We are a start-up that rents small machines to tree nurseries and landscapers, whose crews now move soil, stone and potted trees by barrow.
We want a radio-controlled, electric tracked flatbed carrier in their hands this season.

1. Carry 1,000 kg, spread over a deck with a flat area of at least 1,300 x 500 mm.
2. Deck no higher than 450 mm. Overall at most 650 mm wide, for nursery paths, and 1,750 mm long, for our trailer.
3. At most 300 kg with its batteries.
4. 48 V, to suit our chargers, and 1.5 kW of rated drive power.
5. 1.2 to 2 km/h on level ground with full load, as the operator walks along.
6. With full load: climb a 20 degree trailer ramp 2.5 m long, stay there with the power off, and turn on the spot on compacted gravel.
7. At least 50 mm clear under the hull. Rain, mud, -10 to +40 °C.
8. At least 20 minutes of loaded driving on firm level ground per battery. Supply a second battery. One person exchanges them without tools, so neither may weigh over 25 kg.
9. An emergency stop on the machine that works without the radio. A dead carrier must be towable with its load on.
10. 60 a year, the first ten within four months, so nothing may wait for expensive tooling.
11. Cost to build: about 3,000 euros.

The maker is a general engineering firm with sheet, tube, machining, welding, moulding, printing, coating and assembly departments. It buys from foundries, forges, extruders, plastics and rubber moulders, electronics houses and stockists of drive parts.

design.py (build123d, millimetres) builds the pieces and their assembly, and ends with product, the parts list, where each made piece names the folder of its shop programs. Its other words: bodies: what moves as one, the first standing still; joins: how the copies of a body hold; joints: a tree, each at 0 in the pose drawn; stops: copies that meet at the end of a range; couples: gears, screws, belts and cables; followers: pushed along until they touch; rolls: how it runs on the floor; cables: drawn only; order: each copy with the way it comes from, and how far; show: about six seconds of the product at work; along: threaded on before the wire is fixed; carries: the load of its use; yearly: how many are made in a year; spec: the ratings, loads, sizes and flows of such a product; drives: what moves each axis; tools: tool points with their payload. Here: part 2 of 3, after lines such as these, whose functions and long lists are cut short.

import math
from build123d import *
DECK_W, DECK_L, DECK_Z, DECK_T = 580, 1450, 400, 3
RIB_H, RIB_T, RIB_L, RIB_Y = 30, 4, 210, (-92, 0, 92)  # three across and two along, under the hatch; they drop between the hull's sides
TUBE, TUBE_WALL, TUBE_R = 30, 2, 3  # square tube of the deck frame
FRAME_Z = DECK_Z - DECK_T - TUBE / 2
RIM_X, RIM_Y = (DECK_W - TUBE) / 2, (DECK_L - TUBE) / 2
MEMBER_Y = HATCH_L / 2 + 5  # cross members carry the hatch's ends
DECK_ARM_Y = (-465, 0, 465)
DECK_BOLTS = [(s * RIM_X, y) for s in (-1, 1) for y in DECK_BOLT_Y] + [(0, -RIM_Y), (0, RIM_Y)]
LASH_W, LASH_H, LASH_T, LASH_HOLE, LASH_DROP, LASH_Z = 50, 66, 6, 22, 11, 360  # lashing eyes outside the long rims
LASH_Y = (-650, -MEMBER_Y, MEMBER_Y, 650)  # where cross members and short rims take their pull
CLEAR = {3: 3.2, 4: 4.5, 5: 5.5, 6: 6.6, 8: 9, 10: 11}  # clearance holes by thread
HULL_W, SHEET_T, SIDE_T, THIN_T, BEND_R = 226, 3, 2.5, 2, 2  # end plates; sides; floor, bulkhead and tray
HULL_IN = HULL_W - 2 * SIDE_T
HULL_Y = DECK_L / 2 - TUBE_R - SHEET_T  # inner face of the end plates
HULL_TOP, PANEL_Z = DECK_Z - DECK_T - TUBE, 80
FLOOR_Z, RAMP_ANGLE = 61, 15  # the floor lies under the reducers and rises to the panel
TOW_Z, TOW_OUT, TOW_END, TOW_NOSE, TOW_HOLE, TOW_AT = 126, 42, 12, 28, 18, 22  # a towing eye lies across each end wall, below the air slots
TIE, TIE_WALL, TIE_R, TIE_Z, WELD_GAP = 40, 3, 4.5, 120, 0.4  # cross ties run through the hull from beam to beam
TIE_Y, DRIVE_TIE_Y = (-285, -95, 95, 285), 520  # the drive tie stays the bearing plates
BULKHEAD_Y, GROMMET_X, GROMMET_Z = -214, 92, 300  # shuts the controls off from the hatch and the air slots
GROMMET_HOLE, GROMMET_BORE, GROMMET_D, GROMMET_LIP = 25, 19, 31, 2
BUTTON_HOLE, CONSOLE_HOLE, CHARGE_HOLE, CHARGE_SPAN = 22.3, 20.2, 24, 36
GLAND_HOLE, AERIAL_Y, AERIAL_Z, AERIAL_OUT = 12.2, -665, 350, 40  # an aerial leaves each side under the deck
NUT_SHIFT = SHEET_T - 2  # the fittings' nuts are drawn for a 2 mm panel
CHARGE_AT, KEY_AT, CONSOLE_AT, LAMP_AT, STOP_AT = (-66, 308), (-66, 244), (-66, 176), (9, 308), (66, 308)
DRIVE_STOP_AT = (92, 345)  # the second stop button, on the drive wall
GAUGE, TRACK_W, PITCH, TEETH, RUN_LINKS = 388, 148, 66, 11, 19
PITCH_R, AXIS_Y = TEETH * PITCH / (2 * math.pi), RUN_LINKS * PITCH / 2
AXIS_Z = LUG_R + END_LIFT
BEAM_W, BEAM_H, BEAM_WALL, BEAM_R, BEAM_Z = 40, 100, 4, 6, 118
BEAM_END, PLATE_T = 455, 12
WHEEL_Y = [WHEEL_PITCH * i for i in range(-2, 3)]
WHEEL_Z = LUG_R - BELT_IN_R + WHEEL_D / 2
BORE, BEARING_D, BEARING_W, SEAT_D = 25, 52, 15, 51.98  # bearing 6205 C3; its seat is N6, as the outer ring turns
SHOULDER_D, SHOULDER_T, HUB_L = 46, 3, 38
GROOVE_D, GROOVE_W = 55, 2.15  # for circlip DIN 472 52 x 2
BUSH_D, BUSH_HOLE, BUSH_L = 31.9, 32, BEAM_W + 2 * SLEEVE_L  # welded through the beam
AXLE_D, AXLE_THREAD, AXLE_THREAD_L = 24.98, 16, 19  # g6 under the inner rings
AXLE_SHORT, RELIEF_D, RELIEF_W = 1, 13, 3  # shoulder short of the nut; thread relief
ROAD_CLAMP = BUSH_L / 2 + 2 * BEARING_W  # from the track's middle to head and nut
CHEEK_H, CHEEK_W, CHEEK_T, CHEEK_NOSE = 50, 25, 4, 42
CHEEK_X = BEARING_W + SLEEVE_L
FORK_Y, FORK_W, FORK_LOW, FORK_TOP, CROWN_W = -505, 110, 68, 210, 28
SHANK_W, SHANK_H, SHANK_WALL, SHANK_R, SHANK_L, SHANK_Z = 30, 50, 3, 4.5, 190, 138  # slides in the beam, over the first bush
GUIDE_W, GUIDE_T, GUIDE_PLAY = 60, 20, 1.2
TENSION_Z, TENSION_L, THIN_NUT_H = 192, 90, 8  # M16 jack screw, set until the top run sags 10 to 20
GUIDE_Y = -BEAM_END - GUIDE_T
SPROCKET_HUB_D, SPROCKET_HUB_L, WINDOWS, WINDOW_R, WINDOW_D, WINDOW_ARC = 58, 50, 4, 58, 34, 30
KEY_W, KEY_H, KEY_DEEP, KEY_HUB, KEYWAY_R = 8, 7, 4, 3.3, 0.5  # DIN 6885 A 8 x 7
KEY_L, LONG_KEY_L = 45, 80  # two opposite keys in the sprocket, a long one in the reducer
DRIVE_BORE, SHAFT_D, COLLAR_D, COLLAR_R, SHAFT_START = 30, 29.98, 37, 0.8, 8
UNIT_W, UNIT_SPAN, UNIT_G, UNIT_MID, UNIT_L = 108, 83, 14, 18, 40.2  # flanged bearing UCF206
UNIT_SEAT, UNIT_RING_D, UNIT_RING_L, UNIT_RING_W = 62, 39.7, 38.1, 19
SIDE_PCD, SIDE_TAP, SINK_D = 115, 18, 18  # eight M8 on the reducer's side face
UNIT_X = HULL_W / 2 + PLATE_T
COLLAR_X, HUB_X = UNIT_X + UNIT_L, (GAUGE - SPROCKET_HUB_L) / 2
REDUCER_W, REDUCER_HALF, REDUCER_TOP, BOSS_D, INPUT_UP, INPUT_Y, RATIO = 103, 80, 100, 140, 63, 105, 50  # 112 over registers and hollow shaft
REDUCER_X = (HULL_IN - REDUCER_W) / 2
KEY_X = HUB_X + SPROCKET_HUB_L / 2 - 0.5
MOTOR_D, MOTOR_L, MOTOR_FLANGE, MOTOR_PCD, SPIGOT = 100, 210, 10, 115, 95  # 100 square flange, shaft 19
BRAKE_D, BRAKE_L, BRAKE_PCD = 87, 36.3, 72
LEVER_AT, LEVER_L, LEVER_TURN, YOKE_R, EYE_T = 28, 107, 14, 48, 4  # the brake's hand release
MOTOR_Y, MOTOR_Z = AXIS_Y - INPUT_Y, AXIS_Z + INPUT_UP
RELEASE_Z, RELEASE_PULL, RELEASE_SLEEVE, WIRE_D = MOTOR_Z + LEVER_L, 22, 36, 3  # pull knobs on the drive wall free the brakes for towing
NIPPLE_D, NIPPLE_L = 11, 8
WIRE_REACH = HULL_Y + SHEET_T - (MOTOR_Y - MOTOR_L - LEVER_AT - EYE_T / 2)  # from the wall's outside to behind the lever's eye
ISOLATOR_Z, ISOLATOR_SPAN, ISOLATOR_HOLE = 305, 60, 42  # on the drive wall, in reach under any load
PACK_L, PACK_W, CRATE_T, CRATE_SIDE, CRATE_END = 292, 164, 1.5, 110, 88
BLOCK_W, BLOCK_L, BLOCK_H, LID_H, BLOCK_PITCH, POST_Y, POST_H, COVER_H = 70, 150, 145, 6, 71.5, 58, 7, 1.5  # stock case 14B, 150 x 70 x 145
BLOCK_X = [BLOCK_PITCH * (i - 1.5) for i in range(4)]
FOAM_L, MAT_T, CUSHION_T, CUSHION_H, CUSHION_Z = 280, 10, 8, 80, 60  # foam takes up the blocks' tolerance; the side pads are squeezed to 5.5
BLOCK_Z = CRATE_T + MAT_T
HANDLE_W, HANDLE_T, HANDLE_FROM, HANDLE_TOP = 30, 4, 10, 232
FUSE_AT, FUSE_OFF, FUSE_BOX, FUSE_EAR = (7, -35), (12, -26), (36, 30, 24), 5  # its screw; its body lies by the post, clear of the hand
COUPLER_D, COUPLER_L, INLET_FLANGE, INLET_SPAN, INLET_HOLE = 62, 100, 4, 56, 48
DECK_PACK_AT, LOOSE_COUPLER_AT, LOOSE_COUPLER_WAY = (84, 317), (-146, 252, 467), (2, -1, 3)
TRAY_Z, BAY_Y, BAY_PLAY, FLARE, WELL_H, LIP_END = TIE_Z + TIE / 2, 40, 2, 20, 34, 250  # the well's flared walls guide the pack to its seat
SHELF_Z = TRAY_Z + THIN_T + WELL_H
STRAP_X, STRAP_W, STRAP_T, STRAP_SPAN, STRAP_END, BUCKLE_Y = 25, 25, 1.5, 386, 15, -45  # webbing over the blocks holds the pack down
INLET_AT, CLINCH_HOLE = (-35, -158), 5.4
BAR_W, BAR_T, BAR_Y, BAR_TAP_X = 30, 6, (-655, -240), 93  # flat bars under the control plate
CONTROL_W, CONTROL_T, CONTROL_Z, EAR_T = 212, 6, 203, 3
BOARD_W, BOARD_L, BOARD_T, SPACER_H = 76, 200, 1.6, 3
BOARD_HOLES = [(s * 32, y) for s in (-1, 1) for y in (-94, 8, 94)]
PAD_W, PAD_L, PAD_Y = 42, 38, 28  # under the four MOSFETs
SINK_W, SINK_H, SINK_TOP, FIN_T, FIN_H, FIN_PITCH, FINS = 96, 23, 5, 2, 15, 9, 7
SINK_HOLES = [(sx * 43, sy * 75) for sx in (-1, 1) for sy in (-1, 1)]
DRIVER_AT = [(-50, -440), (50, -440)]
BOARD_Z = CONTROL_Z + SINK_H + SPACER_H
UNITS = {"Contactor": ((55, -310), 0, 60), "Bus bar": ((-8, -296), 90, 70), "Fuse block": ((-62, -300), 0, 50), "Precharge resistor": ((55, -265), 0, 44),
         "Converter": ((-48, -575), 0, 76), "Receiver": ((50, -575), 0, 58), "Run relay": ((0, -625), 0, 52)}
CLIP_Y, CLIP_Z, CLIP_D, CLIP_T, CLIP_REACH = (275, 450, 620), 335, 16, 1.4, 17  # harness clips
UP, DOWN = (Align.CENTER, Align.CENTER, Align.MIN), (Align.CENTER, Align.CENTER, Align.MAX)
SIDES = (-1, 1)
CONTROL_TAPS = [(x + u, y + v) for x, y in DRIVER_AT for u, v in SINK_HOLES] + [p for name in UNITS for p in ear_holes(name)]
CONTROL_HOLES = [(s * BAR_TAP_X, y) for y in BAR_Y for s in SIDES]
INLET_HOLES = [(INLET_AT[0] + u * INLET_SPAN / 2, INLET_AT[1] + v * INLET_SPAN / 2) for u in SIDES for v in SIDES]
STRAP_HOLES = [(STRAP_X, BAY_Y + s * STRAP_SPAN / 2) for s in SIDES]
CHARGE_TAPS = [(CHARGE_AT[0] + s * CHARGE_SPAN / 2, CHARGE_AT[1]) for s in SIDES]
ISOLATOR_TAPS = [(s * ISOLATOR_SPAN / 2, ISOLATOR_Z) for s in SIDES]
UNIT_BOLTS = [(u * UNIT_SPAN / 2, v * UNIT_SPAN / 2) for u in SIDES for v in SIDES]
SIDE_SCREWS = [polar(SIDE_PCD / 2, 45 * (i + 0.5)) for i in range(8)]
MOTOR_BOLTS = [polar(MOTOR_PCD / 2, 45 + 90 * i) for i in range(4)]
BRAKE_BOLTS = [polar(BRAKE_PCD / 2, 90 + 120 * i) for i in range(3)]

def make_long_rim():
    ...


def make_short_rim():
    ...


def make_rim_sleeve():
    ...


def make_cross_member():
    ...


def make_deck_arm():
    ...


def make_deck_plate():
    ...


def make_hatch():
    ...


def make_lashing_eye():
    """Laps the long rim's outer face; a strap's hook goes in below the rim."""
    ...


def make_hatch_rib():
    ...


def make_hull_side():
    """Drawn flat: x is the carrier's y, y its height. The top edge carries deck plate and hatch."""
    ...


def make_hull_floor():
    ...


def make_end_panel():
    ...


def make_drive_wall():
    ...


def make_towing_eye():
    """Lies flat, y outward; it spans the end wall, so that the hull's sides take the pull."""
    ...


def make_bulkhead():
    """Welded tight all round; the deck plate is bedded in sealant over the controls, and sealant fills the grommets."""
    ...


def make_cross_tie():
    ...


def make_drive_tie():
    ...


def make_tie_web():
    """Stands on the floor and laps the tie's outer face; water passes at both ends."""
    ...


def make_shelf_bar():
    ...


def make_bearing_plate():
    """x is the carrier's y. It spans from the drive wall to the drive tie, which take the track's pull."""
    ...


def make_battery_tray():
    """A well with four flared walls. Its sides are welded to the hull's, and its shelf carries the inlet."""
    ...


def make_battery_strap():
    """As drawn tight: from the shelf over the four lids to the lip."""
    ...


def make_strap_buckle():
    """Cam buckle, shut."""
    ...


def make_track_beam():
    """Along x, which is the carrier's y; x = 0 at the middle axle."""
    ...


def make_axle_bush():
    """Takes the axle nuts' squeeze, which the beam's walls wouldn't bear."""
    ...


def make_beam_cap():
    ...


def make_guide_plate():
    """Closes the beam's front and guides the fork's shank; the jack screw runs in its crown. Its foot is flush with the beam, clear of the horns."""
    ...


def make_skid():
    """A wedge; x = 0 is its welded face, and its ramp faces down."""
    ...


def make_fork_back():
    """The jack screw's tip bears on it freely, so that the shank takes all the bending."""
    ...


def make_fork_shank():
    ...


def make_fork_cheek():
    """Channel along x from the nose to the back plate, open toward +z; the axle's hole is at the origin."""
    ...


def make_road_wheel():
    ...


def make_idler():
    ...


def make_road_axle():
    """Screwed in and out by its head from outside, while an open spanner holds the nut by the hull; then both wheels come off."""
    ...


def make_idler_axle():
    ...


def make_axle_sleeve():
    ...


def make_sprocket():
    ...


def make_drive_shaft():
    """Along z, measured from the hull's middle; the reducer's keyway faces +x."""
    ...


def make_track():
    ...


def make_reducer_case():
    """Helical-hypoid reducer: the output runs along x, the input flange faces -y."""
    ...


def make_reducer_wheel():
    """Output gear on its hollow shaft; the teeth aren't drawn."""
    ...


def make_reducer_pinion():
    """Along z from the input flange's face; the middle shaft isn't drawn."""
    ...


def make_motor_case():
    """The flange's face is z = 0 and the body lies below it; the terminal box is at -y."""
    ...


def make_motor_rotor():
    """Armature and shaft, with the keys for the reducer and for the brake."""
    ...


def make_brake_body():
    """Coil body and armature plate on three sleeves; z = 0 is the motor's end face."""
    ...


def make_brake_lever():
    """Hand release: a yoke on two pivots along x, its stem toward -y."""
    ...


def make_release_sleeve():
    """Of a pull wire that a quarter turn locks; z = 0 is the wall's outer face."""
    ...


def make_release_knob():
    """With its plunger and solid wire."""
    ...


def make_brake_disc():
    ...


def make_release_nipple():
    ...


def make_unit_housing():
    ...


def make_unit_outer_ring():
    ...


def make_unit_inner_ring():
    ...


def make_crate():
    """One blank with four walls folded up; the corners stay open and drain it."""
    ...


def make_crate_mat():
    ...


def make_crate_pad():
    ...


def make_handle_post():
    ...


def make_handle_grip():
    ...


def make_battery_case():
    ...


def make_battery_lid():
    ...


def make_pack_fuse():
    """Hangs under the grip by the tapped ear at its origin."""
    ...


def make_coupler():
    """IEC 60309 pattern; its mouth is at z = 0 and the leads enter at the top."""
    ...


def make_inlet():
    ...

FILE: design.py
# ---------------------------------------------------------------- controls

def make_control_plate():
    with BuildPart() as plate:
        with BuildSketch():
            with Locations((0, sum(BAR_Y) / 2)):
                RectangleRounded(CONTROL_W, BAR_Y[1] - BAR_Y[0] + BAR_W, 6)
            with Locations(*CONTROL_HOLES):
                Circle(CLEAR[6] / 2, mode=Mode.SUBTRACT)
        extrude(amount=CONTROL_T)
        with Locations(*CONTROL_TAPS):
            Hole(4 / 2)  # M4
    return plate.part


def sink_section():
    """A stock finned profile with two feet: across, up."""
    under, leg = SINK_H - SINK_TOP, BOARD_W / 2
    half = [(leg - EAR_T, under), (leg - EAR_T, 0), (SINK_W / 2, 0), (SINK_W / 2, EAR_T), (leg, EAR_T), (leg, SINK_H)]
    fins = [(FIN_PITCH * (i - FINS // 2) + u * FIN_T / 2, under - v * FIN_H) for i in range(FINS) for u, v in ((-1, 0), (-1, 1), (1, 1), (1, 0))]
    return fins + half + [(-x, z) for x, z in reversed(half)]


def make_heat_sink():
    with BuildPart() as sink:
        with BuildSketch(Plane.XZ):
            Polygon(*sink_section(), align=None)
        extrude(amount=BOARD_L / 2, both=True)
        with Locations(*BOARD_HOLES):
            Hole(3 / 2)  # M3
        with Locations(*SINK_HOLES):
            Hole(CLEAR[4] / 2)
    return sink.part


def make_driver_board():
    with BuildPart() as board:
        with BuildSketch():
            Rectangle(BOARD_W, BOARD_L)
            with Locations(*BOARD_HOLES):
                Circle(CLEAR[3] / 2, mode=Mode.SUBTRACT)
        extrude(amount=BOARD_T)
    return board.part


def make_thermal_pad():
    with BuildPart() as pad:
        Box(PAD_W, PAD_L, SPACER_H, align=UP)
    return pad.part


def eared_case(span, length, width, height, studs=()):
    """A bought unit with a screw ear at each end, and studs or plugs on top."""
    with BuildPart() as case:
        Box(length, width, height, align=UP)
        fillet(case.edges().filter_by(Axis.Z), 3)
        with BuildSketch():
            SlotCenterToCenter(span, 12)
        extrude(amount=EAR_T)
        with GridLocations(span, 0, 2, 1):
            Hole(CLEAR[4] / 2)
        for x, y, d in studs:
            with Locations((x, y, height)):
                Cylinder(d / 2 + 2, 4, align=UP)
                Cylinder(d / 2, 8, align=UP)
    return case.part


# Length, width, height, and terminals (x, y, diameter)
CASES = {"Contactor": (46, 44, 56, [(-12, 10, 6), (12, 10, 6), (-12, -13, 3), (12, -13, 3)]),
         "Bus bar": (56, 18, 14, [(-20, 0, 6), (-6, 0, 6), (8, 0, 6), (21, 0, 4)]),
         "Fuse block": (36, 50, 22, [(-9, 16, 4), (9, 16, 4), (-9, -16, 4), (9, -16, 4)]),
         "Precharge resistor": (30, 16, 15, [(-9, 0, 3), (9, 0, 3)]),
         "Run relay": (38, 30, 36, [(-10, -8, 4), (10, -8, 4), (10, 8, 3), (-10, 8, 3)]),
         "Converter": (62, 46, 24, [(-21, 12, 3), (-9, 12, 3), (9, -12, 3), (21, -12, 3)]),
         "Receiver": (44, 30, 14, [(-15, 7, 4), (-5, 7, 4), (5, 7, 4), (15, 7, 4), (-14, -7, 4), (0, -7, 4), (14, -7, 4)])}


def make_contactor():
    return eared_case(UNITS["Contactor"][2], *CASES["Contactor"])


def make_bus_bar():
    return eared_case(UNITS["Bus bar"][2], *CASES["Bus bar"])


def make_fuse_block():
    return eared_case(UNITS["Fuse block"][2], *CASES["Fuse block"])


def make_precharge_resistor():
    return eared_case(UNITS["Precharge resistor"][2], *CASES["Precharge resistor"])


def make_run_relay():
    return eared_case(UNITS["Run relay"][2], *CASES["Run relay"])


def make_converter():
    return eared_case(UNITS["Converter"][2], *CASES["Converter"])


def make_receiver():
    return eared_case(UNITS["Receiver"][2], *CASES["Receiver"])


def make_isolator_body():
    with BuildPart() as body:
        with BuildSketch():
            RectangleRounded(ISOLATOR_SPAN + 14, 48, 12)
        extrude(amount=EAR_T)
        Cylinder(20, 16, align=UP)
        Cylinder(ISOLATOR_HOLE / 2 - 1, 20, align=DOWN)
        with GridLocations(22, 0, 2, 1):
            Cylinder(3, 30, align=DOWN)
        with GridLocations(ISOLATOR_SPAN, 0, 2, 1):
            Hole(CLEAR[4] / 2)
        with Locations((0, 0, 16)):
            Hole(6.05, 12)
        with Locations((0, 0, 4)):
            Cylinder(8.1, 3.1, align=UP, mode=Mode.SUBTRACT)
    return body.part


def make_isolator_knob():
    with BuildPart() as knob:
        with Locations((0, 0, 16)):
            Cylinder(18, 5, align=UP)
            Box(10, 42, 20, align=UP)
            Cylinder(6, 11, align=DOWN)
        with Locations((0, 0, 5)):
            Cylinder(8, 2, align=UP)  # retaining collar
    return knob.part


def ring_nut(d, height):
    """Behind the panel, on a 22 mm fitting."""
    with BuildPart() as nut:
        with Locations((0, 0, NUT_SHIFT - SHEET_T)):
            Cylinder(d / 2, height, align=DOWN)
            with PolarLocations(d / 2 + 0.2, 12):
                Cylinder(1.45, height, align=DOWN, mode=Mode.SUBTRACT)
        Hole(22 / 2)
    return nut.part


def make_stop_body():
    with BuildPart() as body:
        Cylinder(29.5 / 2, 11, align=UP)
        fillet(body.edges().group_by(Axis.Z)[-1], 1.2)
        Cylinder(22 / 2, 13, align=DOWN)
        with Locations((0, 0, 11)):
            Hole(9.15, 6)
    return body.part


def make_stop_head():
    with BuildPart() as head:
        with Locations((0, 0, 39)):
            Cylinder(20, 19, align=DOWN)
        fillet(head.edges().group_by(Axis.Z)[-1], 9.5)
        fillet(head.edges().group_by(Axis.Z)[0], 1.5)
        with Locations((0, 0, 10)):
            Cylinder(9, 12, align=UP)
    return head.part


def contact_blocks(start, depth):
    with BuildPart() as blocks:
        with Locations((0, 0, -start)):
            Box(29.5, 29.5, 6, align=DOWN)
        with Locations((0, 0, -start - 6)):
            with GridLocations(10, 0, 2, 1):
                Box(9.7, 38, depth - start - 6, align=DOWN)
        with Locations((0, 0, -depth)):
            with GridLocations(10, 28, 2, 2):
                Cylinder(3.2, 3, mode=Mode.SUBTRACT)  # terminal screws
    return blocks.part


def make_stop_contacts():
    return contact_blocks(13, 47)


def make_key_contacts():
    return contact_blocks(16, 45)


def make_key_bezel():
    with BuildPart() as bezel:
        Cylinder(15, 9, align=UP)
        chamfer(bezel.edges().group_by(Axis.Z)[-1], 1.5)
        Cylinder(22 / 2, 16, align=DOWN)
        with Locations((0, 11.5, 0)):
            Box(3, 2.4, 2, align=DOWN)  # lug in the panel's notch
        with Locations((0, 0, 9)):
            Hole(9.6, 7)
    return bezel.part


def make_key_lock():
    """With the key drawn out."""
    with BuildPart() as lock:
        with Locations((0, 0, 2)):
            Cylinder(9.5, 8, align=UP)
        chamfer(lock.edges().group_by(Axis.Z)[-1], 0.6)
        with Locations((0, 0, 10)):
            Box(2, 9, 10, mode=Mode.SUBTRACT)
    return lock.part


def make_lamp_body():
    with BuildPart() as body:
        Cylinder(29 / 2, 3, align=UP)
        Cylinder(22 / 2, 42, align=DOWN)
        with Locations((-12, 0, -42), (12, 0, -42)):
            Box(22, 13.6, 9, align=UP, mode=Mode.SUBTRACT)  # terminal bays
        with Locations((-6, 0, -33), (6, 0, -33)):
            Cylinder(3.25, 4, align=DOWN)  # terminal screws
    return body.part


def make_lamp_lens():
    with BuildPart() as lens:
        with Locations((0, 0, 3)):
            Cylinder(13.5, 9, align=UP)
        fillet(lens.edges().group_by(Axis.Z)[-1], 3.6)
    return lens.part


def make_console_shell():
    """GX20 socket; z = 0 is the panel's back."""
    with BuildPart() as shell:
        Cylinder(10, 13, align=UP)
        chamfer(shell.edges().group_by(Axis.Z)[-1], 0.4)
        Cylinder(10, 8.5, align=DOWN)
        Cylinder(12, 2.5, align=DOWN)
        Hole(8.5)
    return shell.part


def make_console_insert():
    with BuildPart() as insert:
        with Locations((0, 0, 1)):
            Cylinder(8.5, 9.5, align=DOWN)
        with PolarLocations(5.5, 4, start_angle=45):
            Hole(1.03)
    return insert.part


def make_console_pins():
    with BuildPart() as pins:
        with Locations((0, 0, -13.5)):
            with PolarLocations(5.5, 4, start_angle=45):
                Cylinder(1, 24.5, align=UP)
                Cylinder(0.64, 4.5, align=UP, mode=Mode.SUBTRACT)  # solder cups
    return pins.part


def make_console_nut():
    with BuildPart() as nut:
        with BuildSketch(Plane.XY.offset(SHEET_T - NUT_SHIFT)):
            RegularPolygon(11.5, 6, major_radius=False)
            Circle(10.04, mode=Mode.SUBTRACT)
        extrude(amount=2)
    return nut.part


def make_charge_socket():
    """Three-pole XLR socket with an oval flange."""
    with BuildPart() as socket:
        with BuildSketch():
            Ellipse(CHARGE_SPAN / 2 + 5, 15)
        extrude(amount=3)
        Cylinder(12, 6, align=UP)
        Cylinder(CHARGE_HOLE / 2 - 0.3, 24, align=DOWN)
        with Locations((0, 0, 6)):
            Hole(9.8, 14)
        with Locations((0, 0, 4)):
            Cylinder(7.8, 13, align=DOWN)
            with PolarLocations(4, 3, start_angle=30):
                Hole(1.2, 10)
        with GridLocations(CHARGE_SPAN, 0, 2, 1):
            Hole(CLEAR[3] / 2)
    return socket.part


def make_aerial_gland():
    """M12; z = 0 is the wall's inner face."""
    with BuildPart() as gland:
        add(hexagon(15, 3.5))
        with Locations((0, 0, 5.5)):
            Cylinder(16.7 / 2, 16.5, align=UP)
        fillet(gland.edges().group_by(Axis.Z)[-1], 3)
        Cylinder(12 / 2, 16)
        Hole(6.5 / 2)
    return gland.part


def make_cable_clip():
    """The cable runs along y; the screw is at +x."""
    r = CLIP_D / 2 + CLIP_T
    with BuildPart() as clip:
        with BuildSketch(Plane.XZ):
            Rectangle(CLIP_REACH + 6, 2 * CLIP_T + 0.2, align=(Align.MIN, Align.MIN))
            with Locations((0, r + 0.01)):
                Circle(r)
                Circle(CLIP_D / 2, mode=Mode.SUBTRACT)
        extrude(amount=6, both=True)
        with Locations((CLIP_REACH, 0)):
            Hole(5.3 / 2)
    return clip.part


def make_grommet():
    """z = 0 is the bulkhead's face."""
    with BuildPart() as grommet:
        with Locations((0, 0, -GROMMET_LIP / 2), (0, 0, THIN_T + GROMMET_LIP / 2)):
            Cylinder(GROMMET_D / 2, GROMMET_LIP)
        fillet(grommet.edges(), 0.8)
        Cylinder(GROMMET_HOLE / 2, THIN_T, align=UP)
        Hole(GROMMET_BORE / 2)
    return grommet.part


# ---------------------------------------------------------------- standard parts

HEXAGON = {5: (8, 3.5), 6: (10, 4), 10: (16, 6.4), 12: (18, 7.5), 16: (24, 10)}  # across flats, height of a bolt's head
SOCKET = {4: (7, 3), 5: (8.5, 4), 6: (10, 5), 8: (13, 6)}  # head, key
PAN = {3: (5.6, 2.4), 4: (8, 3.1), 5: (9.5, 3.7)}  # head, height


def hexagon(flats, height):
    with BuildPart() as prism:
        Cylinder(flats * 0.58, height, align=UP)
        chamfer(prism.edges().filter_by(GeomType.CIRCLE), flats * 0.07)
        with BuildSketch():
            RegularPolygon(flats / 2, 6, major_radius=False)
        extrude(amount=height, mode=Mode.INTERSECT)
    return prism.part


def hex_bolt(d, length):
    with BuildPart() as bolt:
        Cylinder(d / 2, length, align=DOWN)
        chamfer(bolt.edges().group_by(Axis.Z)[0], 0.6)
        add(hexagon(*HEXAGON[d]))
    return bolt.part


def hex_nut(d, height):
    with BuildPart() as nut:
        add(hexagon(HEXAGON[d][0], height))
        Hole(d / 2)
    return nut.part


def make_axle_nut():
    """DIN 6923 M16; only the middle of its flange bears, on the bearing's inner ring."""
    with BuildPart() as nut:
        add(hexagon(HEXAGON[16][0], 16))
        with BuildSketch(Plane.XZ):
            Polygon((0, 0), (15.95, 0), (17.25, 0.5), (17.25, 2.4), (12, 4.7), (0, 4.7), align=None)
        revolve(axis=Axis.Z)
        Hole(16 / 2)
    return nut.part


def nylon_nut(d, metal, height):
    flats = HEXAGON[d][0]
    with BuildPart() as nut:
        add(hexagon(flats, metal))
        Cylinder(0.47 * flats, height, align=UP)
        chamfer(nut.edges().group_by(Axis.Z)[-1], 0.5)
        Hole(d / 2)
    return nut.part


def make_shelf_nut():
    """Self-clinching M4; its shank is pressed into the sheet."""
    with BuildPart() as nut:
        Cylinder(7.9 / 2, 2, align=UP)
        Cylinder(CLINCH_HOLE / 2, 0.9, align=DOWN)
        Hole(4 / 2)
    return nut.part


def cap_screw(d, length):
    head, key = SOCKET[d]
    with BuildPart() as screw:
        Cylinder(head / 2, d, align=UP)
        Cylinder(d / 2, length, align=DOWN)
        chamfer(screw.edges().group_by(Axis.Z)[0] + screw.edges().group_by(Axis.Z)[-1], 0.4)
        with BuildSketch(Plane.XY.offset(d)):
            RegularPolygon(key / 2, 6, major_radius=False)
        extrude(amount=-0.55 * d, mode=Mode.SUBTRACT)
    return screw.part


def pan_screw(d, length):
    head, height = PAN[d]
    with BuildPart() as screw:
        Cylinder(head / 2, height, align=UP)
        fillet(screw.edges().group_by(Axis.Z)[-1], height / 2)
        Cylinder(d / 2, length, align=DOWN)
        with Locations(Pos(0, 0, height), Pos(0, 0, height) * Rot(0, 0, 90)):
            Box(d, d / 5, height, mode=Mode.SUBTRACT)
    return screw.part


def make_nipple_screw():
    with BuildPart() as screw:
        Cylinder(3 / 2, 4, align=DOWN)
        with BuildSketch():
            RegularPolygon(1.5 / 2, 6, major_radius=False)
        extrude(amount=-2, mode=Mode.SUBTRACT)
    return screw.part


def make_reducer_screw():
    with BuildPart() as screw:
        Cone(4, 8.96, 4.96, align=DOWN)
        Cylinder(4, 30, align=DOWN)
        with BuildSketch():
            RegularPolygon(2.5, 6, major_radius=False)
        extrude(amount=-3.5, mode=Mode.SUBTRACT)
    return screw.part


def ring(bore, outside, height):
    with BuildPart() as washer:
        Cylinder(outside / 2, height, align=UP)
        Hole(bore / 2)
    return washer.part


def make_circlip():
    with BuildPart() as clip:
        with BuildSketch():
            Circle(GROOVE_D / 2)
            with Locations((0, -0.9)):
                Circle(GROOVE_D / 2 - 3.8, mode=Mode.SUBTRACT)
            with Locations((-6.3, -23.6), (6.3, -23.6)):
                Circle(2.8)
                Circle(1.25, mode=Mode.SUBTRACT)
            Rectangle(7.6, GROOVE_D, align=(Align.CENTER, Align.MAX), mode=Mode.SUBTRACT)
        extrude(amount=2)
    return clip.part


def parallel_key(length):
    with BuildPart() as key:
        with BuildSketch():
            SlotOverall(length, KEY_W)
        extrude(amount=KEY_H)
        chamfer(key.edges().group_by(Axis.Z)[0] + key.edges().group_by(Axis.Z)[-1], 0.3)
    return key.part


# ---------------------------------------------------------------- places

X, Y, Z = Vector(1, 0, 0), Vector(0, 1, 0), Vector(0, 0, 1)


def place(origin, z, x):
    return Plane(origin, x_dir=x, z_dir=z).location


def on_panel(at, back=0):
    return place((at[0], -HULL_Y - SHEET_T + back, at[1]), -Y, X)


def upright(x, y, z=0):
    """For a plate that stands across the carrier, its thickness toward -y."""
    return place((x, y, z), -Y, X)


RIBS = [Pos(0, y) for y in RIB_Y] + [Pos(s * (RIB_L + RIB_T) / 2, 0) * Rot(0, 0, 90) for s in SIDES]
TRACK_X = [s * GAUGE / 2 for s in SIDES]
AXLES = [(x, y, WHEEL_Z) for x in TRACK_X for y in WHEEL_Y]
AXLE_ENDS = [place(at, s * X, Z) for at in AXLES for s in SIDES]  # z runs out from the track's middle
ROAD_AXLES = [place(at, math.copysign(1, -at[0]) * X, Z) for at in AXLES]  # z runs toward the hull
IDLERS = [place((x, -AXIS_Y, AXIS_Z), s * X, Z) for s, x in zip(SIDES, TRACK_X)]
IDLER_ENDS = [place((x, -AXIS_Y, AXIS_Z), s * X, Y) for x in TRACK_X for s in SIDES]
HUBS = [at * Pos(0, 0, BUSH_L / 2) for at in AXLE_ENDS] + [at * Pos(0, 0, -BEARING_W) for at in IDLERS]  # at the bearings' shoulder
BEARINGS = [at * Pos(0, 0, i * BEARING_W) for at in HUBS for i in range(2)]
CLAMPS = [at * Pos(0, 0, ROAD_CLAMP) for at in ROAD_AXLES] + [at * Pos(0, 0, CHEEK_X + CHEEK_T) for at in IDLER_ENDS]
SKIDS = [place((x, y, BEAM_Z - BEAM_H / 2), Z, s * Y) for x in TRACK_X for s, y in zip(SIDES, (GUIDE_Y, BEAM_END + SHEET_T))]
SHAFTS = [place((0, AXIS_Y, AXIS_Z), s * X, Z) for s in SIDES]
MOTORS = [place((s * REDUCER_X, MOTOR_Y, MOTOR_Z), Y, X) for s in SIDES]
BRAKES = [at * Pos(0, 0, -MOTOR_L) * Rot(0, 180, 0) for at in MOTORS]
RELEASES = [place((s * REDUCER_X, HULL_Y + SHEET_T, RELEASE_Z), Y, X) for s in SIDES]
NIPPLES = [place((s * REDUCER_X, HULL_Y + SHEET_T - WIRE_REACH, RELEASE_Z), -Y, Z) for s in SIDES]
ISOLATOR_PLACE = place((0, HULL_Y + SHEET_T, ISOLATOR_Z), Y, X)
STOPS = [on_panel(STOP_AT), place((DRIVE_STOP_AT[0], HULL_Y + SHEET_T, DRIVE_STOP_AT[1]), Y, X)]
PACKS = [Pos(0, BAY_Y, TRAY_Z + THIN_T) * Rot(0, 0, 90), Pos(*DECK_PACK_AT, DECK_Z)]  # in the bay; the exchange pack on the deck
BLOCKS = [at * Pos(x, 0, BLOCK_Z) for at in PACKS for x in BLOCK_X]
COUPLERS = [Pos(*INLET_AT, SHELF_Z + INLET_FLANGE), place(LOOSE_COUPLER_AT, LOOSE_COUPLER_WAY, (1, 2, 0))]
UNIT_PLACES = {name: Pos(*at, CONTROL_Z) * Rot(0, 0, turn) for name, (at, turn, _) in UNITS.items()}
BOARD_SCREWS = [(x + u, y + v) for x, y in DRIVER_AT for u, v in BOARD_HOLES]
CLIPS = [place((s * HULL_IN / 2, y, CLIP_Z), -s * X, -Z) for s in SIDES for y in CLIP_Y]
GLANDS = [place((s * HULL_IN / 2, AERIAL_Y, AERIAL_Z), -s * X, Y) for s in SIDES]
STRAP_TOP = TRAY_Z + THIN_T + BLOCK_Z + BLOCK_H + COVER_H + STRAP_T

if __name__ == "__main__":
    hull_side, cross_tie, shelf_bar, bearing_plate, hatch_rib = make_hull_side(), make_cross_tie(), make_shelf_bar(), make_bearing_plate(), make_hatch_rib()
    long_rim, short_rim, rim_sleeve, cross_member, deck_arm = make_long_rim(), make_short_rim(), make_rim_sleeve(), make_cross_member(), make_deck_arm()
    track_beam, beam_cap, guide_plate, skid, tie_web = make_track_beam(), make_beam_cap(), make_guide_plate(), make_skid(), make_tie_web()
    axle_bush, fork_back, fork_shank, fork_cheek = make_axle_bush(), make_fork_back(), make_fork_shank(), make_fork_cheek()
    road_wheel, idler, road_axle, idler_axle, axle_sleeve = make_road_wheel(), make_idler(), make_road_axle(), make_idler_axle(), make_axle_sleeve()
    sprocket, drive_shaft, key, long_key, track = make_sprocket(), make_drive_shaft(), parallel_key(KEY_L), parallel_key(LONG_KEY_L), make_track()
    reducer_case, reducer_wheel, reducer_pinion, reducer_screw = make_reducer_case(), make_reducer_wheel(), make_reducer_pinion(), make_reducer_screw()
    motor_case, motor_rotor, brake_body, brake_disc = make_motor_case(), make_motor_rotor(), make_brake_body(), make_brake_disc()
    brake_lever, release_sleeve, release_knob, release_nipple, nipple_screw = make_brake_lever(), make_release_sleeve(), make_release_knob(), make_release_nipple(), make_nipple_screw()
    unit_housing, unit_outer_ring, unit_inner_ring = make_unit_housing(), make_unit_outer_ring(), make_unit_inner_ring()
    crate, handle_post, handle_grip, pack_fuse, coupler = make_crate(), make_handle_post(), make_handle_grip(), make_pack_fuse(), make_coupler()
    battery_case, battery_lid, crate_mat, crate_pad = make_battery_case(), make_battery_lid(), make_crate_mat(), make_crate_pad()
    heat_sink, driver_board, thermal_pad, cable_clip, circlip = make_heat_sink(), make_driver_board(), make_thermal_pad(), make_cable_clip(), make_circlip()
    inner_ring, outer_ring = ring(BORE, 33.6, BEARING_W), ring(33.7, BEARING_D, BEARING_W)
    end_washer, strap_washer, board_spacer = ring(10.5, 40, 5), ring(4.3, 12, 1), ring(3.2, 6, SPACER_H)
    axle_nut, clip_nut, shelf_nut, aerial_gland, grommet = make_axle_nut(), nylon_nut(5, 4.7, 6.2), make_shelf_nut(), make_aerial_gland(), make_grommet()
    lock_nut, gland_nut, release_nut, weld_nut = hex_nut(16, THIN_NUT_H), hex_nut(12, 5), hex_nut(10, 5), hex_nut(6, 5)
    deck_bolt, drive_bolt, tension_screw = hex_bolt(6, 65), hex_bolt(10, 25), hex_bolt(16, TENSION_L)
    motor_screw, plate_screw, brake_screw, fuse_screw = cap_screw(8, 20), cap_screw(6, 12), cap_screw(4, 45), cap_screw(5, 8)
    lashing_eye, towing_eye = make_lashing_eye(), make_towing_eye()
    stop_body, stop_head, stop_nut, stop_contacts = make_stop_body(), make_stop_head(), ring_nut(29, 6), make_stop_contacts()
    unit_screw, board_screw, socket_screw, clip_screw = pan_screw(4, 10), pan_screw(3, 10), pan_screw(3, 6), pan_screw(5, 14)
    assembly = Compound(children=[
        Location() * make_hull_floor(),  # Hull floor-1
        *[place((x, 0, 0), X, Y) * hull_side for x in (-HULL_W / 2, HULL_IN / 2)],  # Hull side
        upright(0, -HULL_Y) * make_end_panel(),  # End panel-1
        upright(0, HULL_Y + SHEET_T) * make_drive_wall(),  # Drive wall-1
        upright(0, BULKHEAD_Y) * make_bulkhead(),  # Bulkhead-1
        *[Pos(0, y, TIE_Z) * cross_tie for y in TIE_Y],  # Cross tie
        *[place((0, s * (TIE_Y[-1] + TIE / 2), FLOOR_Z + THIN_T), s * Y, -s * X) * tie_web for s in SIDES],  # Tie web
        Pos(0, DRIVE_TIE_Y, TIE_Z) * make_drive_tie(),  # Drive tie-1
        *[Pos(0, y, CONTROL_Z - CONTROL_T - BAR_T / 2) * shelf_bar for y in BAR_Y],  # Shelf bar
        Location() * make_battery_tray(),  # Battery tray-1
        *[place((s * HULL_W / 2, AXIS_Y, AXIS_Z), s * X, Y) * bearing_plate for s in SIDES],  # Bearing plate
        *[place((0, s * (HULL_Y + SHEET_T), TOW_Z), Z, s * X) * towing_eye for s in SIDES],  # Towing eye
        *[Pos(s * RIM_X, 0, FRAME_Z) * Rot(0, 0, -s * 90) * long_rim for s in SIDES],  # Long rim
        *[Pos(0, s * RIM_Y, FRAME_Z) * Rot(0, 0, 90 - s * 90) * short_rim for s in SIDES],  # Short rim
        *[Pos(0, s * MEMBER_Y, FRAME_Z) * cross_member for s in SIDES],  # Cross member
        *[Pos(s * (DECK_W + HULL_W - 2 * TUBE) / 4, y, FRAME_Z) * deck_arm for s in SIDES for y in DECK_ARM_Y],  # Deck arm
        *[Pos(x, y, HULL_TOP) * rim_sleeve for x, y in DECK_BOLTS],  # Rim sleeve
        *[place((s * DECK_W / 2, y, LASH_Z), s * X, s * Y) * lashing_eye for s in SIDES for y in LASH_Y],  # Lashing eye
        *[place((x, y, HULL_TOP), -Z, X) * weld_nut for x, y in DECK_BOLTS],  # Weld nut
        Pos(0, 0, DECK_Z - DECK_T) * make_deck_plate(),  # Deck plate-1
        Pos(0, 0, DECK_Z - DECK_T) * make_hatch(),  # Hatch-1
        *[Pos(0, 0, DECK_Z - DECK_T - RIB_H / 2) * at * hatch_rib for at in RIBS],  # Hatch rib
        *[Pos(x, y, DECK_Z) * deck_bolt for x, y in DECK_BOLTS],  # Deck bolt
        *[place((x, 0, BEAM_Z), Z, Y) * track_beam for x in TRACK_X],  # Track beam
        *[place(at, X, Z) * axle_bush for at in AXLES],  # Axle bush
        *[upright(x, BEAM_END + SHEET_T, BEAM_Z) * beam_cap for x in TRACK_X],  # Beam cap
        *[upright(x, -BEAM_END) * guide_plate for x in TRACK_X],  # Guide plate
        *[at * skid for at in SKIDS],  # Skid
        *[upright(x, FORK_Y) * fork_back for x in TRACK_X],  # Fork back
        *[place((x, FORK_Y + SHANK_L / 2, SHANK_Z), Z, Y) * fork_shank for x in TRACK_X],  # Fork shank
        *[at * Pos(0, 0, CHEEK_X) * fork_cheek for at in IDLER_ENDS],  # Fork cheek
        *[place((x, FORK_Y + TENSION_L, TENSION_Z), Y, X) * tension_screw for x in TRACK_X],  # Tension screw
        *[place((x, -BEAM_END, TENSION_Z), Y, X) * lock_nut for x in TRACK_X],  # Lock nut
        *[at * road_axle for at in ROAD_AXLES],  # Road axle
        *[at * idler_axle for at in IDLERS],  # Idler axle
        *[at * Pos(0, 0, BEARING_W) * axle_sleeve for at in IDLER_ENDS],  # Axle sleeve
        *[at * Pos(0, 0, -SHOULDER_T) * road_wheel for at in HUBS[:-2]],  # Road wheel
        *[at * idler for at in IDLERS],  # Idler
        *[at * inner_ring for at in BEARINGS],  # Bearing inner ring
        *[at * outer_ring for at in BEARINGS],  # Bearing outer ring
        *[at * Pos(0, 0, 2 * BEARING_W) * circlip for at in HUBS],  # Circlip
        *[at * axle_nut for at in CLAMPS],  # Axle nut
        *[Pos(s * REDUCER_X, AXIS_Y, AXIS_Z) * reducer_case for s in SIDES],  # Reducer case
        *[at * Pos(0, 0, REDUCER_X) * reducer_wheel for at in SHAFTS],  # Reducer wheel
        *[at * reducer_pinion for at in MOTORS],  # Reducer pinion
        *[at * Pos(x, y, UNIT_X) * reducer_screw for at in SHAFTS for x, y in SIDE_SCREWS],  # Reducer screw
        *[at * motor_case for at in MOTORS],  # Motor case
        *[at * motor_rotor for at in MOTORS],  # Motor rotor
        *[at * Pos(x, y, -MOTOR_FLANGE) * Rot(180, 0, 0) * motor_screw for at in MOTORS for x, y in MOTOR_BOLTS],  # Motor screw
        *[at * brake_body for at in BRAKES],  # Brake body
        *[at * brake_disc for at in BRAKES],  # Brake disc
        *[at * Pos(x, y, BRAKE_L) * brake_screw for at in BRAKES for x, y in BRAKE_BOLTS],  # Brake screw
        *[at * Pos(0, 0, LEVER_AT) * brake_lever for at in BRAKES],  # Brake lever
        *[at * release_sleeve for at in RELEASES],  # Release sleeve
        *[at * release_knob for at in RELEASES],  # Release knob
        *[at * release_nipple for at in NIPPLES],  # Release nipple
        *[at * place((WIRE_D / 2 + 4, 0, NIPPLE_L / 2), X, Z) * nipple_screw for at in NIPPLES],  # Nipple screw
        *[at * Pos(0, 0, -SHEET_T) * Rot(180, 0, 0) * release_nut for at in RELEASES],  # Release nut
        *[at * drive_shaft for at in SHAFTS],  # Drive shaft
        *[at * place((s * (DRIVE_BORE / 2 - KEY_DEEP), 0, KEY_X), s * X, Z) * key for at in SHAFTS for s in SIDES],  # Key
        *[at * place((DRIVE_BORE / 2 - KEY_DEEP, 0, REDUCER_X), X, Z) * long_key for at in SHAFTS],  # Reducer key
        *[at * Pos(0, 0, UNIT_X) * unit_housing for at in SHAFTS],  # Flanged bearing housing
        *[at * Pos(0, 0, UNIT_X + UNIT_MID) * unit_outer_ring for at in SHAFTS],  # Flanged bearing outer ring
        *[at * Pos(0, 0, COLLAR_X - UNIT_RING_L) * unit_inner_ring for at in SHAFTS],  # Flanged bearing inner ring
        *[at * Pos(x, y, UNIT_X + UNIT_G) * drive_bolt for at in SHAFTS for x, y in UNIT_BOLTS],  # Bearing bolt
        *[at * Pos(0, 0, GAUGE / 2) * sprocket for at in SHAFTS],  # Sprocket
        *[at * Pos(0, 0, HUB_X + SPROCKET_HUB_L) * end_washer for at in SHAFTS],  # End washer
        *[at * Pos(0, 0, HUB_X + SPROCKET_HUB_L + 5) * drive_bolt for at in SHAFTS],  # End bolt
        *[Pos(x, 0, AXIS_Z) * track for x in TRACK_X],  # Track
        *[at * crate for at in PACKS],  # Crate
        *[at * Pos(0, 0, CRATE_T) * crate_mat for at in PACKS],  # Crate mat
        *[at * place((0, s * (PACK_W / 2 - CRATE_T), CUSHION_Z), -s * Y, X) * crate_pad for at in PACKS for s in SIDES],  # Crate pad
        *[at * Pos(0, s * (PACK_W + HANDLE_T) / 2, HANDLE_FROM) * handle_post for at in PACKS for s in SIDES],  # Handle post
        *[at * Pos(0, 0, HANDLE_TOP - HANDLE_T) * handle_grip for at in PACKS],  # Handle grip
        *[at * battery_case for at in BLOCKS],  # Battery case
        *[at * Pos(0, 0, BLOCK_H - LID_H) * battery_lid for at in BLOCKS],  # Battery lid
        *[at * Pos(*FUSE_AT, HANDLE_TOP - HANDLE_T) * pack_fuse for at in PACKS],  # Pack fuse
        *[at * Pos(*FUSE_AT, HANDLE_TOP) * fuse_screw for at in PACKS],  # Fuse screw
        *[at * coupler for at in COUPLERS],  # Coupler
        Pos(STRAP_X, BAY_Y) * make_battery_strap(),  # Battery strap-1
        Pos(STRAP_X, BUCKLE_Y, STRAP_TOP) * make_strap_buckle(),  # Strap buckle-1
        *[Pos(x, y, SHELF_Z + STRAP_T) * strap_washer for x, y in STRAP_HOLES],  # Strap washer
        *[Pos(x, y, SHELF_Z + STRAP_T + 1) * unit_screw for x, y in STRAP_HOLES],  # Strap screw
        Pos(*INLET_AT, SHELF_Z) * make_inlet(),  # Inlet-1

        *[Pos(x, y, SHELF_Z + INLET_FLANGE) * unit_screw for x, y in INLET_HOLES],  # Shelf screw
        *[place((x, y, SHELF_Z - THIN_T), -Z, X) * shelf_nut for x, y in INLET_HOLES + STRAP_HOLES],  # Shelf nut
        ISOLATOR_PLACE * make_isolator_body(),  # Isolator body-1
        ISOLATOR_PLACE * make_isolator_knob(),  # Isolator knob-1
        *[ISOLATOR_PLACE * Pos(x, 0, EAR_T) * unit_screw for x, _ in ISOLATOR_TAPS],  # Isolator screw
        Pos(0, 0, CONTROL_Z - CONTROL_T) * make_control_plate(),  # Control plate-1
        *[Pos(x, y, CONTROL_Z) * plate_screw for x, y in CONTROL_HOLES],  # Plate screw
        *[Pos(x, y, CONTROL_Z) * heat_sink for x, y in DRIVER_AT],  # Heat sink
        *[Pos(x, y + PAD_Y, CONTROL_Z + SINK_H) * thermal_pad for x, y in DRIVER_AT],  # Thermal pad
        *[Pos(x, y, CONTROL_Z + SINK_H) * board_spacer for x, y in BOARD_SCREWS],  # Board spacer
        *[Pos(x, y, BOARD_Z) * driver_board for x, y in DRIVER_AT],  # Driver board
        *[Pos(x, y, BOARD_Z + BOARD_T) * board_screw for x, y in BOARD_SCREWS],  # Board screw
        UNIT_PLACES["Contactor"] * make_contactor(),  # Contactor-1
        UNIT_PLACES["Bus bar"] * make_bus_bar(),  # Bus bar-1
        UNIT_PLACES["Fuse block"] * make_fuse_block(),  # Fuse block-1
        UNIT_PLACES["Precharge resistor"] * make_precharge_resistor(),  # Precharge resistor-1
        UNIT_PLACES["Run relay"] * make_run_relay(),  # Run relay-1
        UNIT_PLACES["Converter"] * make_converter(),  # Converter-1
        UNIT_PLACES["Receiver"] * make_receiver(),  # Receiver-1
        *[Pos(x, y, CONTROL_Z + EAR_T) * unit_screw for x, y in CONTROL_TAPS],  # Unit screw
        *[at * cable_clip for at in CLIPS],  # Cable clip
        *[at * Pos(CLIP_REACH, 0, -SIDE_T) * Rot(180, 0, 0) * clip_screw for at in CLIPS],  # Clip screw
        *[at * Pos(CLIP_REACH, 0, 2 * CLIP_T + 0.2) * clip_nut for at in CLIPS],  # Clip nut
        *[upright(s * GROMMET_X, BULKHEAD_Y, GROMMET_Z) * grommet for s in SIDES],  # Grommet
        *[at * aerial_gland for at in GLANDS],  # Aerial gland
        *[at * Pos(0, 0, -SIDE_T) * Rot(180, 0, 0) * gland_nut for at in GLANDS],  # Gland nut
        *[at * stop_body for at in STOPS],  # Stop button body
        *[at * stop_head for at in STOPS],  # Stop button head
        *[at * Pos(0, 0, -NUT_SHIFT) * stop_nut for at in STOPS],  # Stop button nut
        *[at * stop_contacts for at in STOPS],  # Stop button contacts
        on_panel(LAMP_AT) * make_lamp_body(),  # Lamp body-1
        on_panel(LAMP_AT) * make_lamp_lens(),  # Lamp lens-1
        on_panel(LAMP_AT, NUT_SHIFT) * ring_nut(29, 5),  # Lamp nut-1
        on_panel(KEY_AT) * make_key_bezel(),  # Key switch bezel-1
        on_panel(KEY_AT) * make_key_lock(),  # Key switch lock-1
        on_panel(KEY_AT, NUT_SHIFT) * ring_nut(29, 5),  # Key switch nut-1
        on_panel(KEY_AT) * make_key_contacts(),  # Key switch contacts-1
        on_panel(CONSOLE_AT, SHEET_T) * make_console_shell(),  # Console socket shell-1
        on_panel(CONSOLE_AT, SHEET_T) * make_console_insert(),  # Console socket insert-1
        on_panel(CONSOLE_AT, SHEET_T) * make_console_pins(),  # Console socket pins-1
        on_panel(CONSOLE_AT, SHEET_T - NUT_SHIFT) * make_console_nut(),  # Console socket nut-1
        on_panel(CHARGE_AT) * make_charge_socket(),  # Charging socket-1
        *[on_panel(at, -3) * socket_screw for at in CHARGE_TAPS],  # Socket screw
    ])


# ---------------------------------------------------------------- product

def copies(name, first, last=None):
    return [f"{name}-{i}" for i in (range(first, last + 1) if last else [first])]


def share(name, side, count):
    """The copies of one side (0 left, 1 right), which has so many."""
    return copies(name, side * count + 1, (side + 1) * count)


def made(name, material="mild steel S235", finish="black paint", **more):
    return {name: {"folder": name.lower().replace(" ", "_"), "material": material, "finish": finish, **more}}


def bought(name, material, finish, grams, **more):
    return {"bought": name, "material": material, "finish": finish, "grams": grams, **more}


def thread(d, pitch, start, end, male=False):
    return {"male": male, "d": d, "pitch": pitch, "from": list(start), "to": list(end)}


def put(names, way=Z, travel=60, **more):
    return {"put": [names] if isinstance(names, str) else names, "from": list(way), "travel": travel, **more}


def bring(names, *moves):
    """Down into the hull from above, then into place."""
    return {"put": names, "path": [*map(list, moves), [0, 0, 340]]}


def first(*names):
    return {"put": list(names)}


def hinge(name, on, at, axis, **more):
    return {"name": name, "type": "hinge", "on": on, "moves": name, "at": list(at), "axis": list(axis), **more}


def lead(d, colour, *corners):
    """A wire that runs straight from corner to corner and rounds each with four diameters' radius."""
    points = [Vector(c) for c in corners]
    ways = [(b - a).normalized() for a, b in zip(points, points[1:])]
    through = [(points[0], ways[0])]
    for i, (before, after) in enumerate(zip(ways, ways[1:]), 1):
        cut = 4 * d * math.tan(math.radians(before.get_angle(after)) / 2)
        cut = min(cut, (points[i] - through[-1][0]).length, (points[i + 1] - points[i]).length / (1 if i == len(ways) - 1 else 2))
        through += [(points[i] - before * cut, before), (points[i] + after * cut, after)]
    through.append((points[-1], ways[-1]))
    kept = [through[0]] + [b for a, b in zip(through, through[1:]) if (a[0] - b[0]).length > 0.5]
    return {"d": d, "finish": f"{colour} rubber", "through": [["frame", [round(v, 1) for v in p], [round(v, 3) for v in w]] for p, w in kept]}


def arch(d, colour, a, b, z, *between):
    """Up from one terminal to the height z, across, and down on the other."""
    return lead(d, colour, a, (a[0], a[1], z), *[(x, y, z) for x, y in between], (b[0], b[1], z), b)


def point(at, *xyz):
    return tuple((at * Pos(*xyz)).position)


NAMES = ("left", "right")
WELDED = ["Hull floor", "Hull side", "End panel", "Drive wall", "Bulkhead", "Cross tie", "Tie web", "Drive tie", "Shelf bar", "Battery tray", "Bearing plate", "Long rim", "Short rim",
          "Rim sleeve", "Cross member", "Deck arm", "Hatch", "Hatch rib", "Track beam", "Axle bush", "Beam cap", "Guide plate", "Skid", "Fork back", "Fork shank", "Fork cheek",
          "Crate", "Handle post", "Handle grip", "Lashing eye", "Towing eye"]
REDUCER = "helical-hypoid gearbox reducer 50:1, 92% efficient, 350 N m, 700 N m peak, hollow output 30, input 19"
MOTOR = "permanent-magnet DC motor 48 V 750 W 1500 rpm, 4.8 N m, 14 N m for 10 s, flange 100, shaft 19"
BRAKE = "spring-applied motor brake 6 N m with hand release, 48 V 20 W coil, bore 14"
RELEASE = "solid-wire pull control with twist-lock knob, M10 sleeve and screw-on nipple"
UNIT = "flanged bearing unit UCF206, shaft 30, bolts 83 apart"
BATTERY = "sealed lead-acid AGM battery 12 V 12 Ah, case 14B, 150 x 70 x 145"
STRAP = "two-part webbing strap 25 mm with cam buckle and eyelet ends, 250 kg"
STOP = "emergency stop button 22 mm, 40 mm head, twist release, 2 NC"
LAMP = "signal lamp 22 mm, LED, 12 V AC/DC, red, screw terminals"
KEY_SWITCH = "panel key switch 22 mm, 3 positions, off, on and start with spring return, 2 NO, 60 V DC"
CONSOLE = "GX aviation connector, 20 mm panel socket, 4 pins, 250 V, 10 A"
ISOLATOR = "rotary battery isolator switch 60 V DC 100 A"
BARREL = [thread(22, 1.5, (0, 0, -11), (0, 0, -0.5), male=True)]
RING = [thread(22, 1.5, (0, 0, -2), (0, 0, -7))]


def axle_threads(clamp, *ends):
    return [thread(AXLE_THREAD, 2, (0, 0, s * (clamp - AXLE_SHORT + RELIEF_W)), (0, 0, s * (clamp + AXLE_THREAD_L)), male=True) for s in ends]


pieces = {name: piece for n in WELDED + ["Deck plate"] for name, piece in made(n).items()} | {
    **made("Guide plate", threads=[thread(16, 2, (0, TENSION_Z, 0), (0, TENSION_Z, GUIDE_T))]),
    **made("Shelf bar", threads=[thread(6, 1, (s * BAR_TAP_X, 0, -BAR_T / 2), (s * BAR_TAP_X, 0, BAR_T / 2)) for s in SIDES]),
    **made("Road wheel", "cast iron"), **made("Idler", "cast iron"), **made("Sprocket", "alloy steel 42CrMo4"),
    **made("Road axle", "steel C45", "blackened steel", threads=axle_threads(ROAD_CLAMP, 1)),
    **made("Idler axle", "steel C45", "blackened steel", threads=axle_threads(CHEEK_X + CHEEK_T, *SIDES)), **made("Drive shaft", "alloy steel 42CrMo4", "blackened steel"),
    **made("Crate mat", "foam", "black rubber"), **made("Crate pad", "foam", "black rubber"),
    **made("Axle sleeve", finish="zinc steel"), **made("Control plate", "aluminium 5052-H32", "aluminium"),
    **made("Heat sink", "aluminium 6063-T6", "aluminium"), **made("Driver board", "FR4", "green"),
    "Track": bought("rubber track belt 148 x 66 x 49 links, steel cords and forged cores", "rubber", "#4a4c4a rubber", 16000),
    "Bearing inner ring": {"bought": "BEARING 6205"}, "Bearing outer ring": {"bought": "BEARING 6205"},
    "Circlip": bought("bore circlip DIN 472 52 x 2, groove 55 x 2.15", "spring steel", "blackened spring steel", 8.8, flexible=True),
    "Key": bought("parallel key DIN6885 A 8 x 7 x 45, steel C45", "steel C45", "bright steel", 19),
    "Reducer key": bought("parallel key DIN6885 A 8 x 7 x 80, steel C45", "steel C45", "bright steel", 34),
    "Flanged bearing housing": bought(UNIT, "cast iron", "black paint", 790),
    "Flanged bearing outer ring": bought(UNIT, "bearing steel 100Cr6", "bright steel", 170),
    "Flanged bearing inner ring": bought(UNIT, "bearing steel 100Cr6", "bright steel", 140),
    "Reducer case": bought(REDUCER, "aluminium A380", "silver paint", 4900, threads=[
        *[thread(8, 1.25, (s * REDUCER_W / 2, y, z), (s * (REDUCER_W / 2 - SIDE_TAP), y, z)) for s in SIDES for y, z in SIDE_SCREWS],
        *[thread(8, 1.25, (x, -INPUT_Y, INPUT_UP + z), (x, PLATE_T - INPUT_Y, INPUT_UP + z)) for x, z in MOTOR_BOLTS]]),
    "Reducer wheel": bought(REDUCER, "case-hardening steel 16MnCr5", "bright steel", 3000), "Reducer pinion": bought(REDUCER, "case-hardening steel 16MnCr5", "bright steel", 700),
    "Motor case": bought(MOTOR, "mild steel S235", "light grey paint", 3700, threads=[thread(4, 0.7, (-x, y, -MOTOR_L), (-x, y, 12 - MOTOR_L)) for x, y in BRAKE_BOLTS]),
    "Motor rotor": bought(MOTOR, "steel C45", "bright steel", 2800),
    "Brake body": bought(BRAKE, "mild steel S235", "black paint", 820), "Brake disc": bought(BRAKE, "mild steel S235", "blackened steel", 80),
    "Brake lever": bought(BRAKE, "mild steel S235", "zinc steel", 55),
    "Release sleeve": bought(RELEASE, "mild steel S235", "zinc steel", 20, threads=[thread(10, 1.5, (0, 0, 0), (0, 0, -14), male=True)]),
    "Release knob": bought(RELEASE, "stainless steel 304", "black plastic", 50),
    "Release nipple": bought(RELEASE, "brass", "brass", 6, threads=[thread(3, 0.5, (NIPPLE_D / 2, 0, NIPPLE_L / 2), (WIRE_D / 2, 0, NIPPLE_L / 2))]),
    "Battery case": bought(BATTERY, "ABS", "#1f6b5c plastic", 4450), "Battery lid": bought(BATTERY, "ABS", "dark grey plastic", 150),
    "Battery strap": bought(STRAP, "fabric", "black fabric", 22, flexible=True), "Strap buckle": bought(STRAP, "zinc", "zinc", 45),
    "Strap washer": bought("large or penny washer ISO7093 M4, 12 x 1, zinc steel", "mild steel S235", "zinc steel", 0.8),
    "Pack fuse": bought("fuse holder with 60 A 58 V fuse", "PA6", "white plastic", 45, threads=[thread(5, 0.8, (0, 0, 0), (0, 0, -FUSE_EAR))]),
    "Coupler": bought("keyed industrial coupler plug, IEC 60309 pattern, 4 poles of 32 A, two for each lead", "PA6", "#e0404f plastic", 210),
    "Inlet": bought("keyed industrial panel inlet socket with catch, IEC 60309 pattern, 4 poles of 32 A, two for each lead", "PA6", "#e0404f plastic", 140),
    "Isolator body": bought(ISOLATOR, "PA6", "black plastic", 130), "Isolator knob": bought(ISOLATOR, "PA6", "red plastic", 15),
    "Contactor": bought("DC contactor 48 V 100 A, 12 V 4 W coil with suppressor", "PA6", "black plastic", 350),
    "Bus bar": bought("negative bus bar terminal block 100 A, 4 studs", "PA6", "black plastic", 60),
    "Fuse block": bought("blade fuse block 58 V, two 10 A fuses", "PA6", "black plastic", 40),
    "Precharge resistor": bought("aluminium-housed resistor 100 ohm 25 W", "aluminium 6063-T6", "aluminium", 16),
    "Run relay": bought("relay, 48 V 1.5 W coil with suppressor, 1 NO 10 A at 60 V DC", "PA6", "black plastic", 45),
    "Converter": bought("DC-DC converter 48 V to 12 V 3 A, potted", "aluminium A380", "aluminium", 130),
    "Receiver": bought("radio control receiver 2.4 GHz, 12 V, two mixed channels with failsafe, console input", "ABS", "black plastic", 25),
    "Thermal pad": bought("thermal gap pad 42 x 38, 3.5 thick and squeezed to 3, 5 W/mK, self-adhesive", "silicone", "blue rubber", 14),
    "Board spacer": bought("aluminium round spacer M3 x 3, plain, outside 6", "aluminium", "plain aluminium", 0.2),
    "Stop button body": bought(STOP, "pa6", "black plastic", 14, threads=BARREL), "Stop button head": bought(STOP, "pa6", "red plastic", 14),
    "Stop button nut": bought(STOP, "pa6", "grey plastic", 4, threads=RING), "Stop button contacts": bought(STOP, "pa6", "grey plastic", 28),
    "Lamp body": bought(LAMP, "pa6", "black plastic", 16, threads=[thread(22, 1.5, (0, 0, -33), (0, 0, 0), male=True)]), "Lamp lens": bought(LAMP, "pc", "red plastic", 3.6),
    "Lamp nut": bought(LAMP, "pa6", "black plastic", 2, threads=RING),
    "Key switch bezel": bought(KEY_SWITCH, "pa6", "black plastic", 12, threads=BARREL), "Key switch lock": bought(KEY_SWITCH, "zinc", "dark grey paint", 18),
    "Key switch nut": bought(KEY_SWITCH, "pa6", "grey plastic", 2.5, threads=RING), "Key switch contacts": bought(KEY_SWITCH, "pa6", "grey plastic", 20),
    "Console socket shell": bought(CONSOLE, "zinc", "nickel", 15, threads=[thread(20, 1, (0, 0, 0), (0, 0, 13), male=True)]),
    "Console socket insert": bought(CONSOLE, "bakelite", "black plastic", 2.4), "Console socket pins": bought(CONSOLE, "brass", "brass", 2),
    "Console socket nut": bought(CONSOLE, "brass", "nickel", 2.4, threads=[thread(20, 1, (0, 0, 2), (0, 0, 4))]),
    "Charging socket": bought("XLR charging socket, 3 poles, 60 V 10 A, oval flange", "PA6", "black plastic", 18),
    "Aerial gland": {"bought": "GLAND M12", "finish": "black plastic"},
    "Gland nut": bought("nylon locknut M12 x 1.5 for a cable gland, 18 across flats, 5 thick", "pa6", "black plastic", 1, threads=[thread(12, 1.5, (0, 0, 0), (0, 0, 5))]),
    "Cable clip": bought("nylon P-clip 16 mm, 12 wide, M5, black", "pa6", "black plastic", 1.8),
    "Grommet": bought("rubber grommet for a 25 mm hole, 25 x 19, 2 mm panel", "rubber", "black rubber", 3, flexible=True),
    "Weld nut": bought("hexagon weld nut DIN 929 M6, bare steel", "mild steel S235", "black paint", 2.5, threads=[thread(6, 1, (0, 0, 0), (0, 0, 5))]),
    "Axle nut": bought("plain flange nut M16, class 8, DIN 6923", "steel C45", "blackened steel", 52, threads=[thread(16, 2, (0, 0, 0), (0, 0, 16))]),
    "End washer": bought("shaft end washer DIN 6340 pattern M10, 40 x 5", "steel C45", "blackened steel", 46),
    **{name: {"bought": size, "finish": "blackened steel"} for name, size in {
        "Deck bolt": "ISO4017 M6x65", "End bolt": "ISO4017 M10x25", "Socket screw": "ISO7045 M3x6", "Fuse screw": "ISO4762 M5x8", "Clip screw": "ISO7045 M5x14"}.items()},
    **{name: {"bought": size} for name, size in {
        "Tension screw": f"ISO4017 M16x{TENSION_L}", "Lock nut": "ISO4035 M16", "Release nut": "ISO4035 M10", "Nipple screw": "ISO4026 M3x4",
        "Reducer screw": "ISO10642 M8x30", "Motor screw": "ISO4762 M8x20", "Brake screw": "ISO4762 M4x45", "Bearing bolt": "ISO4017 M10x25",
        "Shelf screw": "ISO7045 M4x10", "Strap screw": "ISO7045 M4x10", "Isolator screw": "ISO7045 M4x10", "Shelf nut": "CLINCH M4", "Plate screw": "ISO4762 M6x12",
        "Unit screw": "ISO7045 M4x10", "Board screw": "ISO7045 M3x10", "Clip nut": "ISO7040 M5"}.items()}}
# Axle nuts (80 N m) and the screws in tapped holes get medium threadlocker; the lock nut jams the tension screw in the guide plate.

# MIG fillet welds in hull, deck frame, hatch, track frames, forks and crates; the nuts are projection welded.
welds = [(f"Hull side-{i}", other) for i in (1, 2) for other in ["Hull floor-1", "End panel-1", "Drive wall-1", "Bulkhead-1", "Drive tie-1", "Battery tray-1", f"Bearing plate-{i}",
                                                                  *copies("Cross tie", 1, 4), *copies("Shelf bar", 1, 2), *copies("Cross member", 1, 2), *share("Deck arm", i - 1, 3)]]
welds += [(f"Long rim-{i}", other) for i in (1, 2) for other in [*copies("Short rim", 1, 2), *copies("Cross member", 1, 2), *share("Deck arm", i - 1, 3), *share("Rim sleeve", i - 1, 5), *share("Weld nut", i - 1, 5), *share("Lashing eye", i - 1, 4)]]
welds += [("Towing eye-1", "End panel-1"), ("Towing eye-2", "Drive wall-1"), ("Hull floor-1", "End panel-1"), ("Hull floor-1", "Drive wall-1"), ("Short rim-1", "End panel-1"), ("Short rim-2", "Drive wall-1"),
          *[(f"Bearing plate-{i}", "Drive wall-1") for i in (1, 2)], *[(f"Short rim-{i}", f"{name}-{10 + i}") for i in (1, 2) for name in ("Rim sleeve", "Weld nut")]]
welds += [("Bulkhead-1", other) for other in ("Hull floor-1", "Cross member-1", "Battery tray-1")] + [("Hatch-1", rib) for rib in copies("Hatch rib", 1, 5)]
welds += [(web, other) for web, tie in zip(copies("Tie web", 1, 2), ("Cross tie-1", "Cross tie-4")) for other in ("Hull floor-1", tie)]
welds += [(across, along) for across in copies("Hatch rib", 1, 3) for along in copies("Hatch rib", 4, 5)]
for i in (1, 2):
    welds += [(f"Track beam-{i}", other) for other in [f"Beam cap-{i}", f"Guide plate-{i}", *copies("Cross tie", 1, 4), *share("Axle bush", i - 1, 5)]]
    welds += list(zip(share("Skid", i - 1, 2), (f"Guide plate-{i}", f"Beam cap-{i}")))
    welds += [(f"Fork back-{i}", other) for other in [f"Fork shank-{i}", *share("Fork cheek", i - 1, 2)]]
    welds += [(post, other) for post in share("Handle post", i - 1, 2) for other in (f"Crate-{i}", f"Handle grip-{i}")]

WHEELS = copies("Road wheel", 1, len(AXLE_ENDS)) + copies("Idler", 1, 2)
joins = [[a, b, "weld"] for a, b in welds]
joins += [[wheel, bearing, "press"] for i, wheel in enumerate(WHEELS) for bearing in share("Bearing outer ring", i, 2)]
joins += [[nut, "Battery tray-1", "press"] for nut in copies("Shelf nut", 1, 6)]
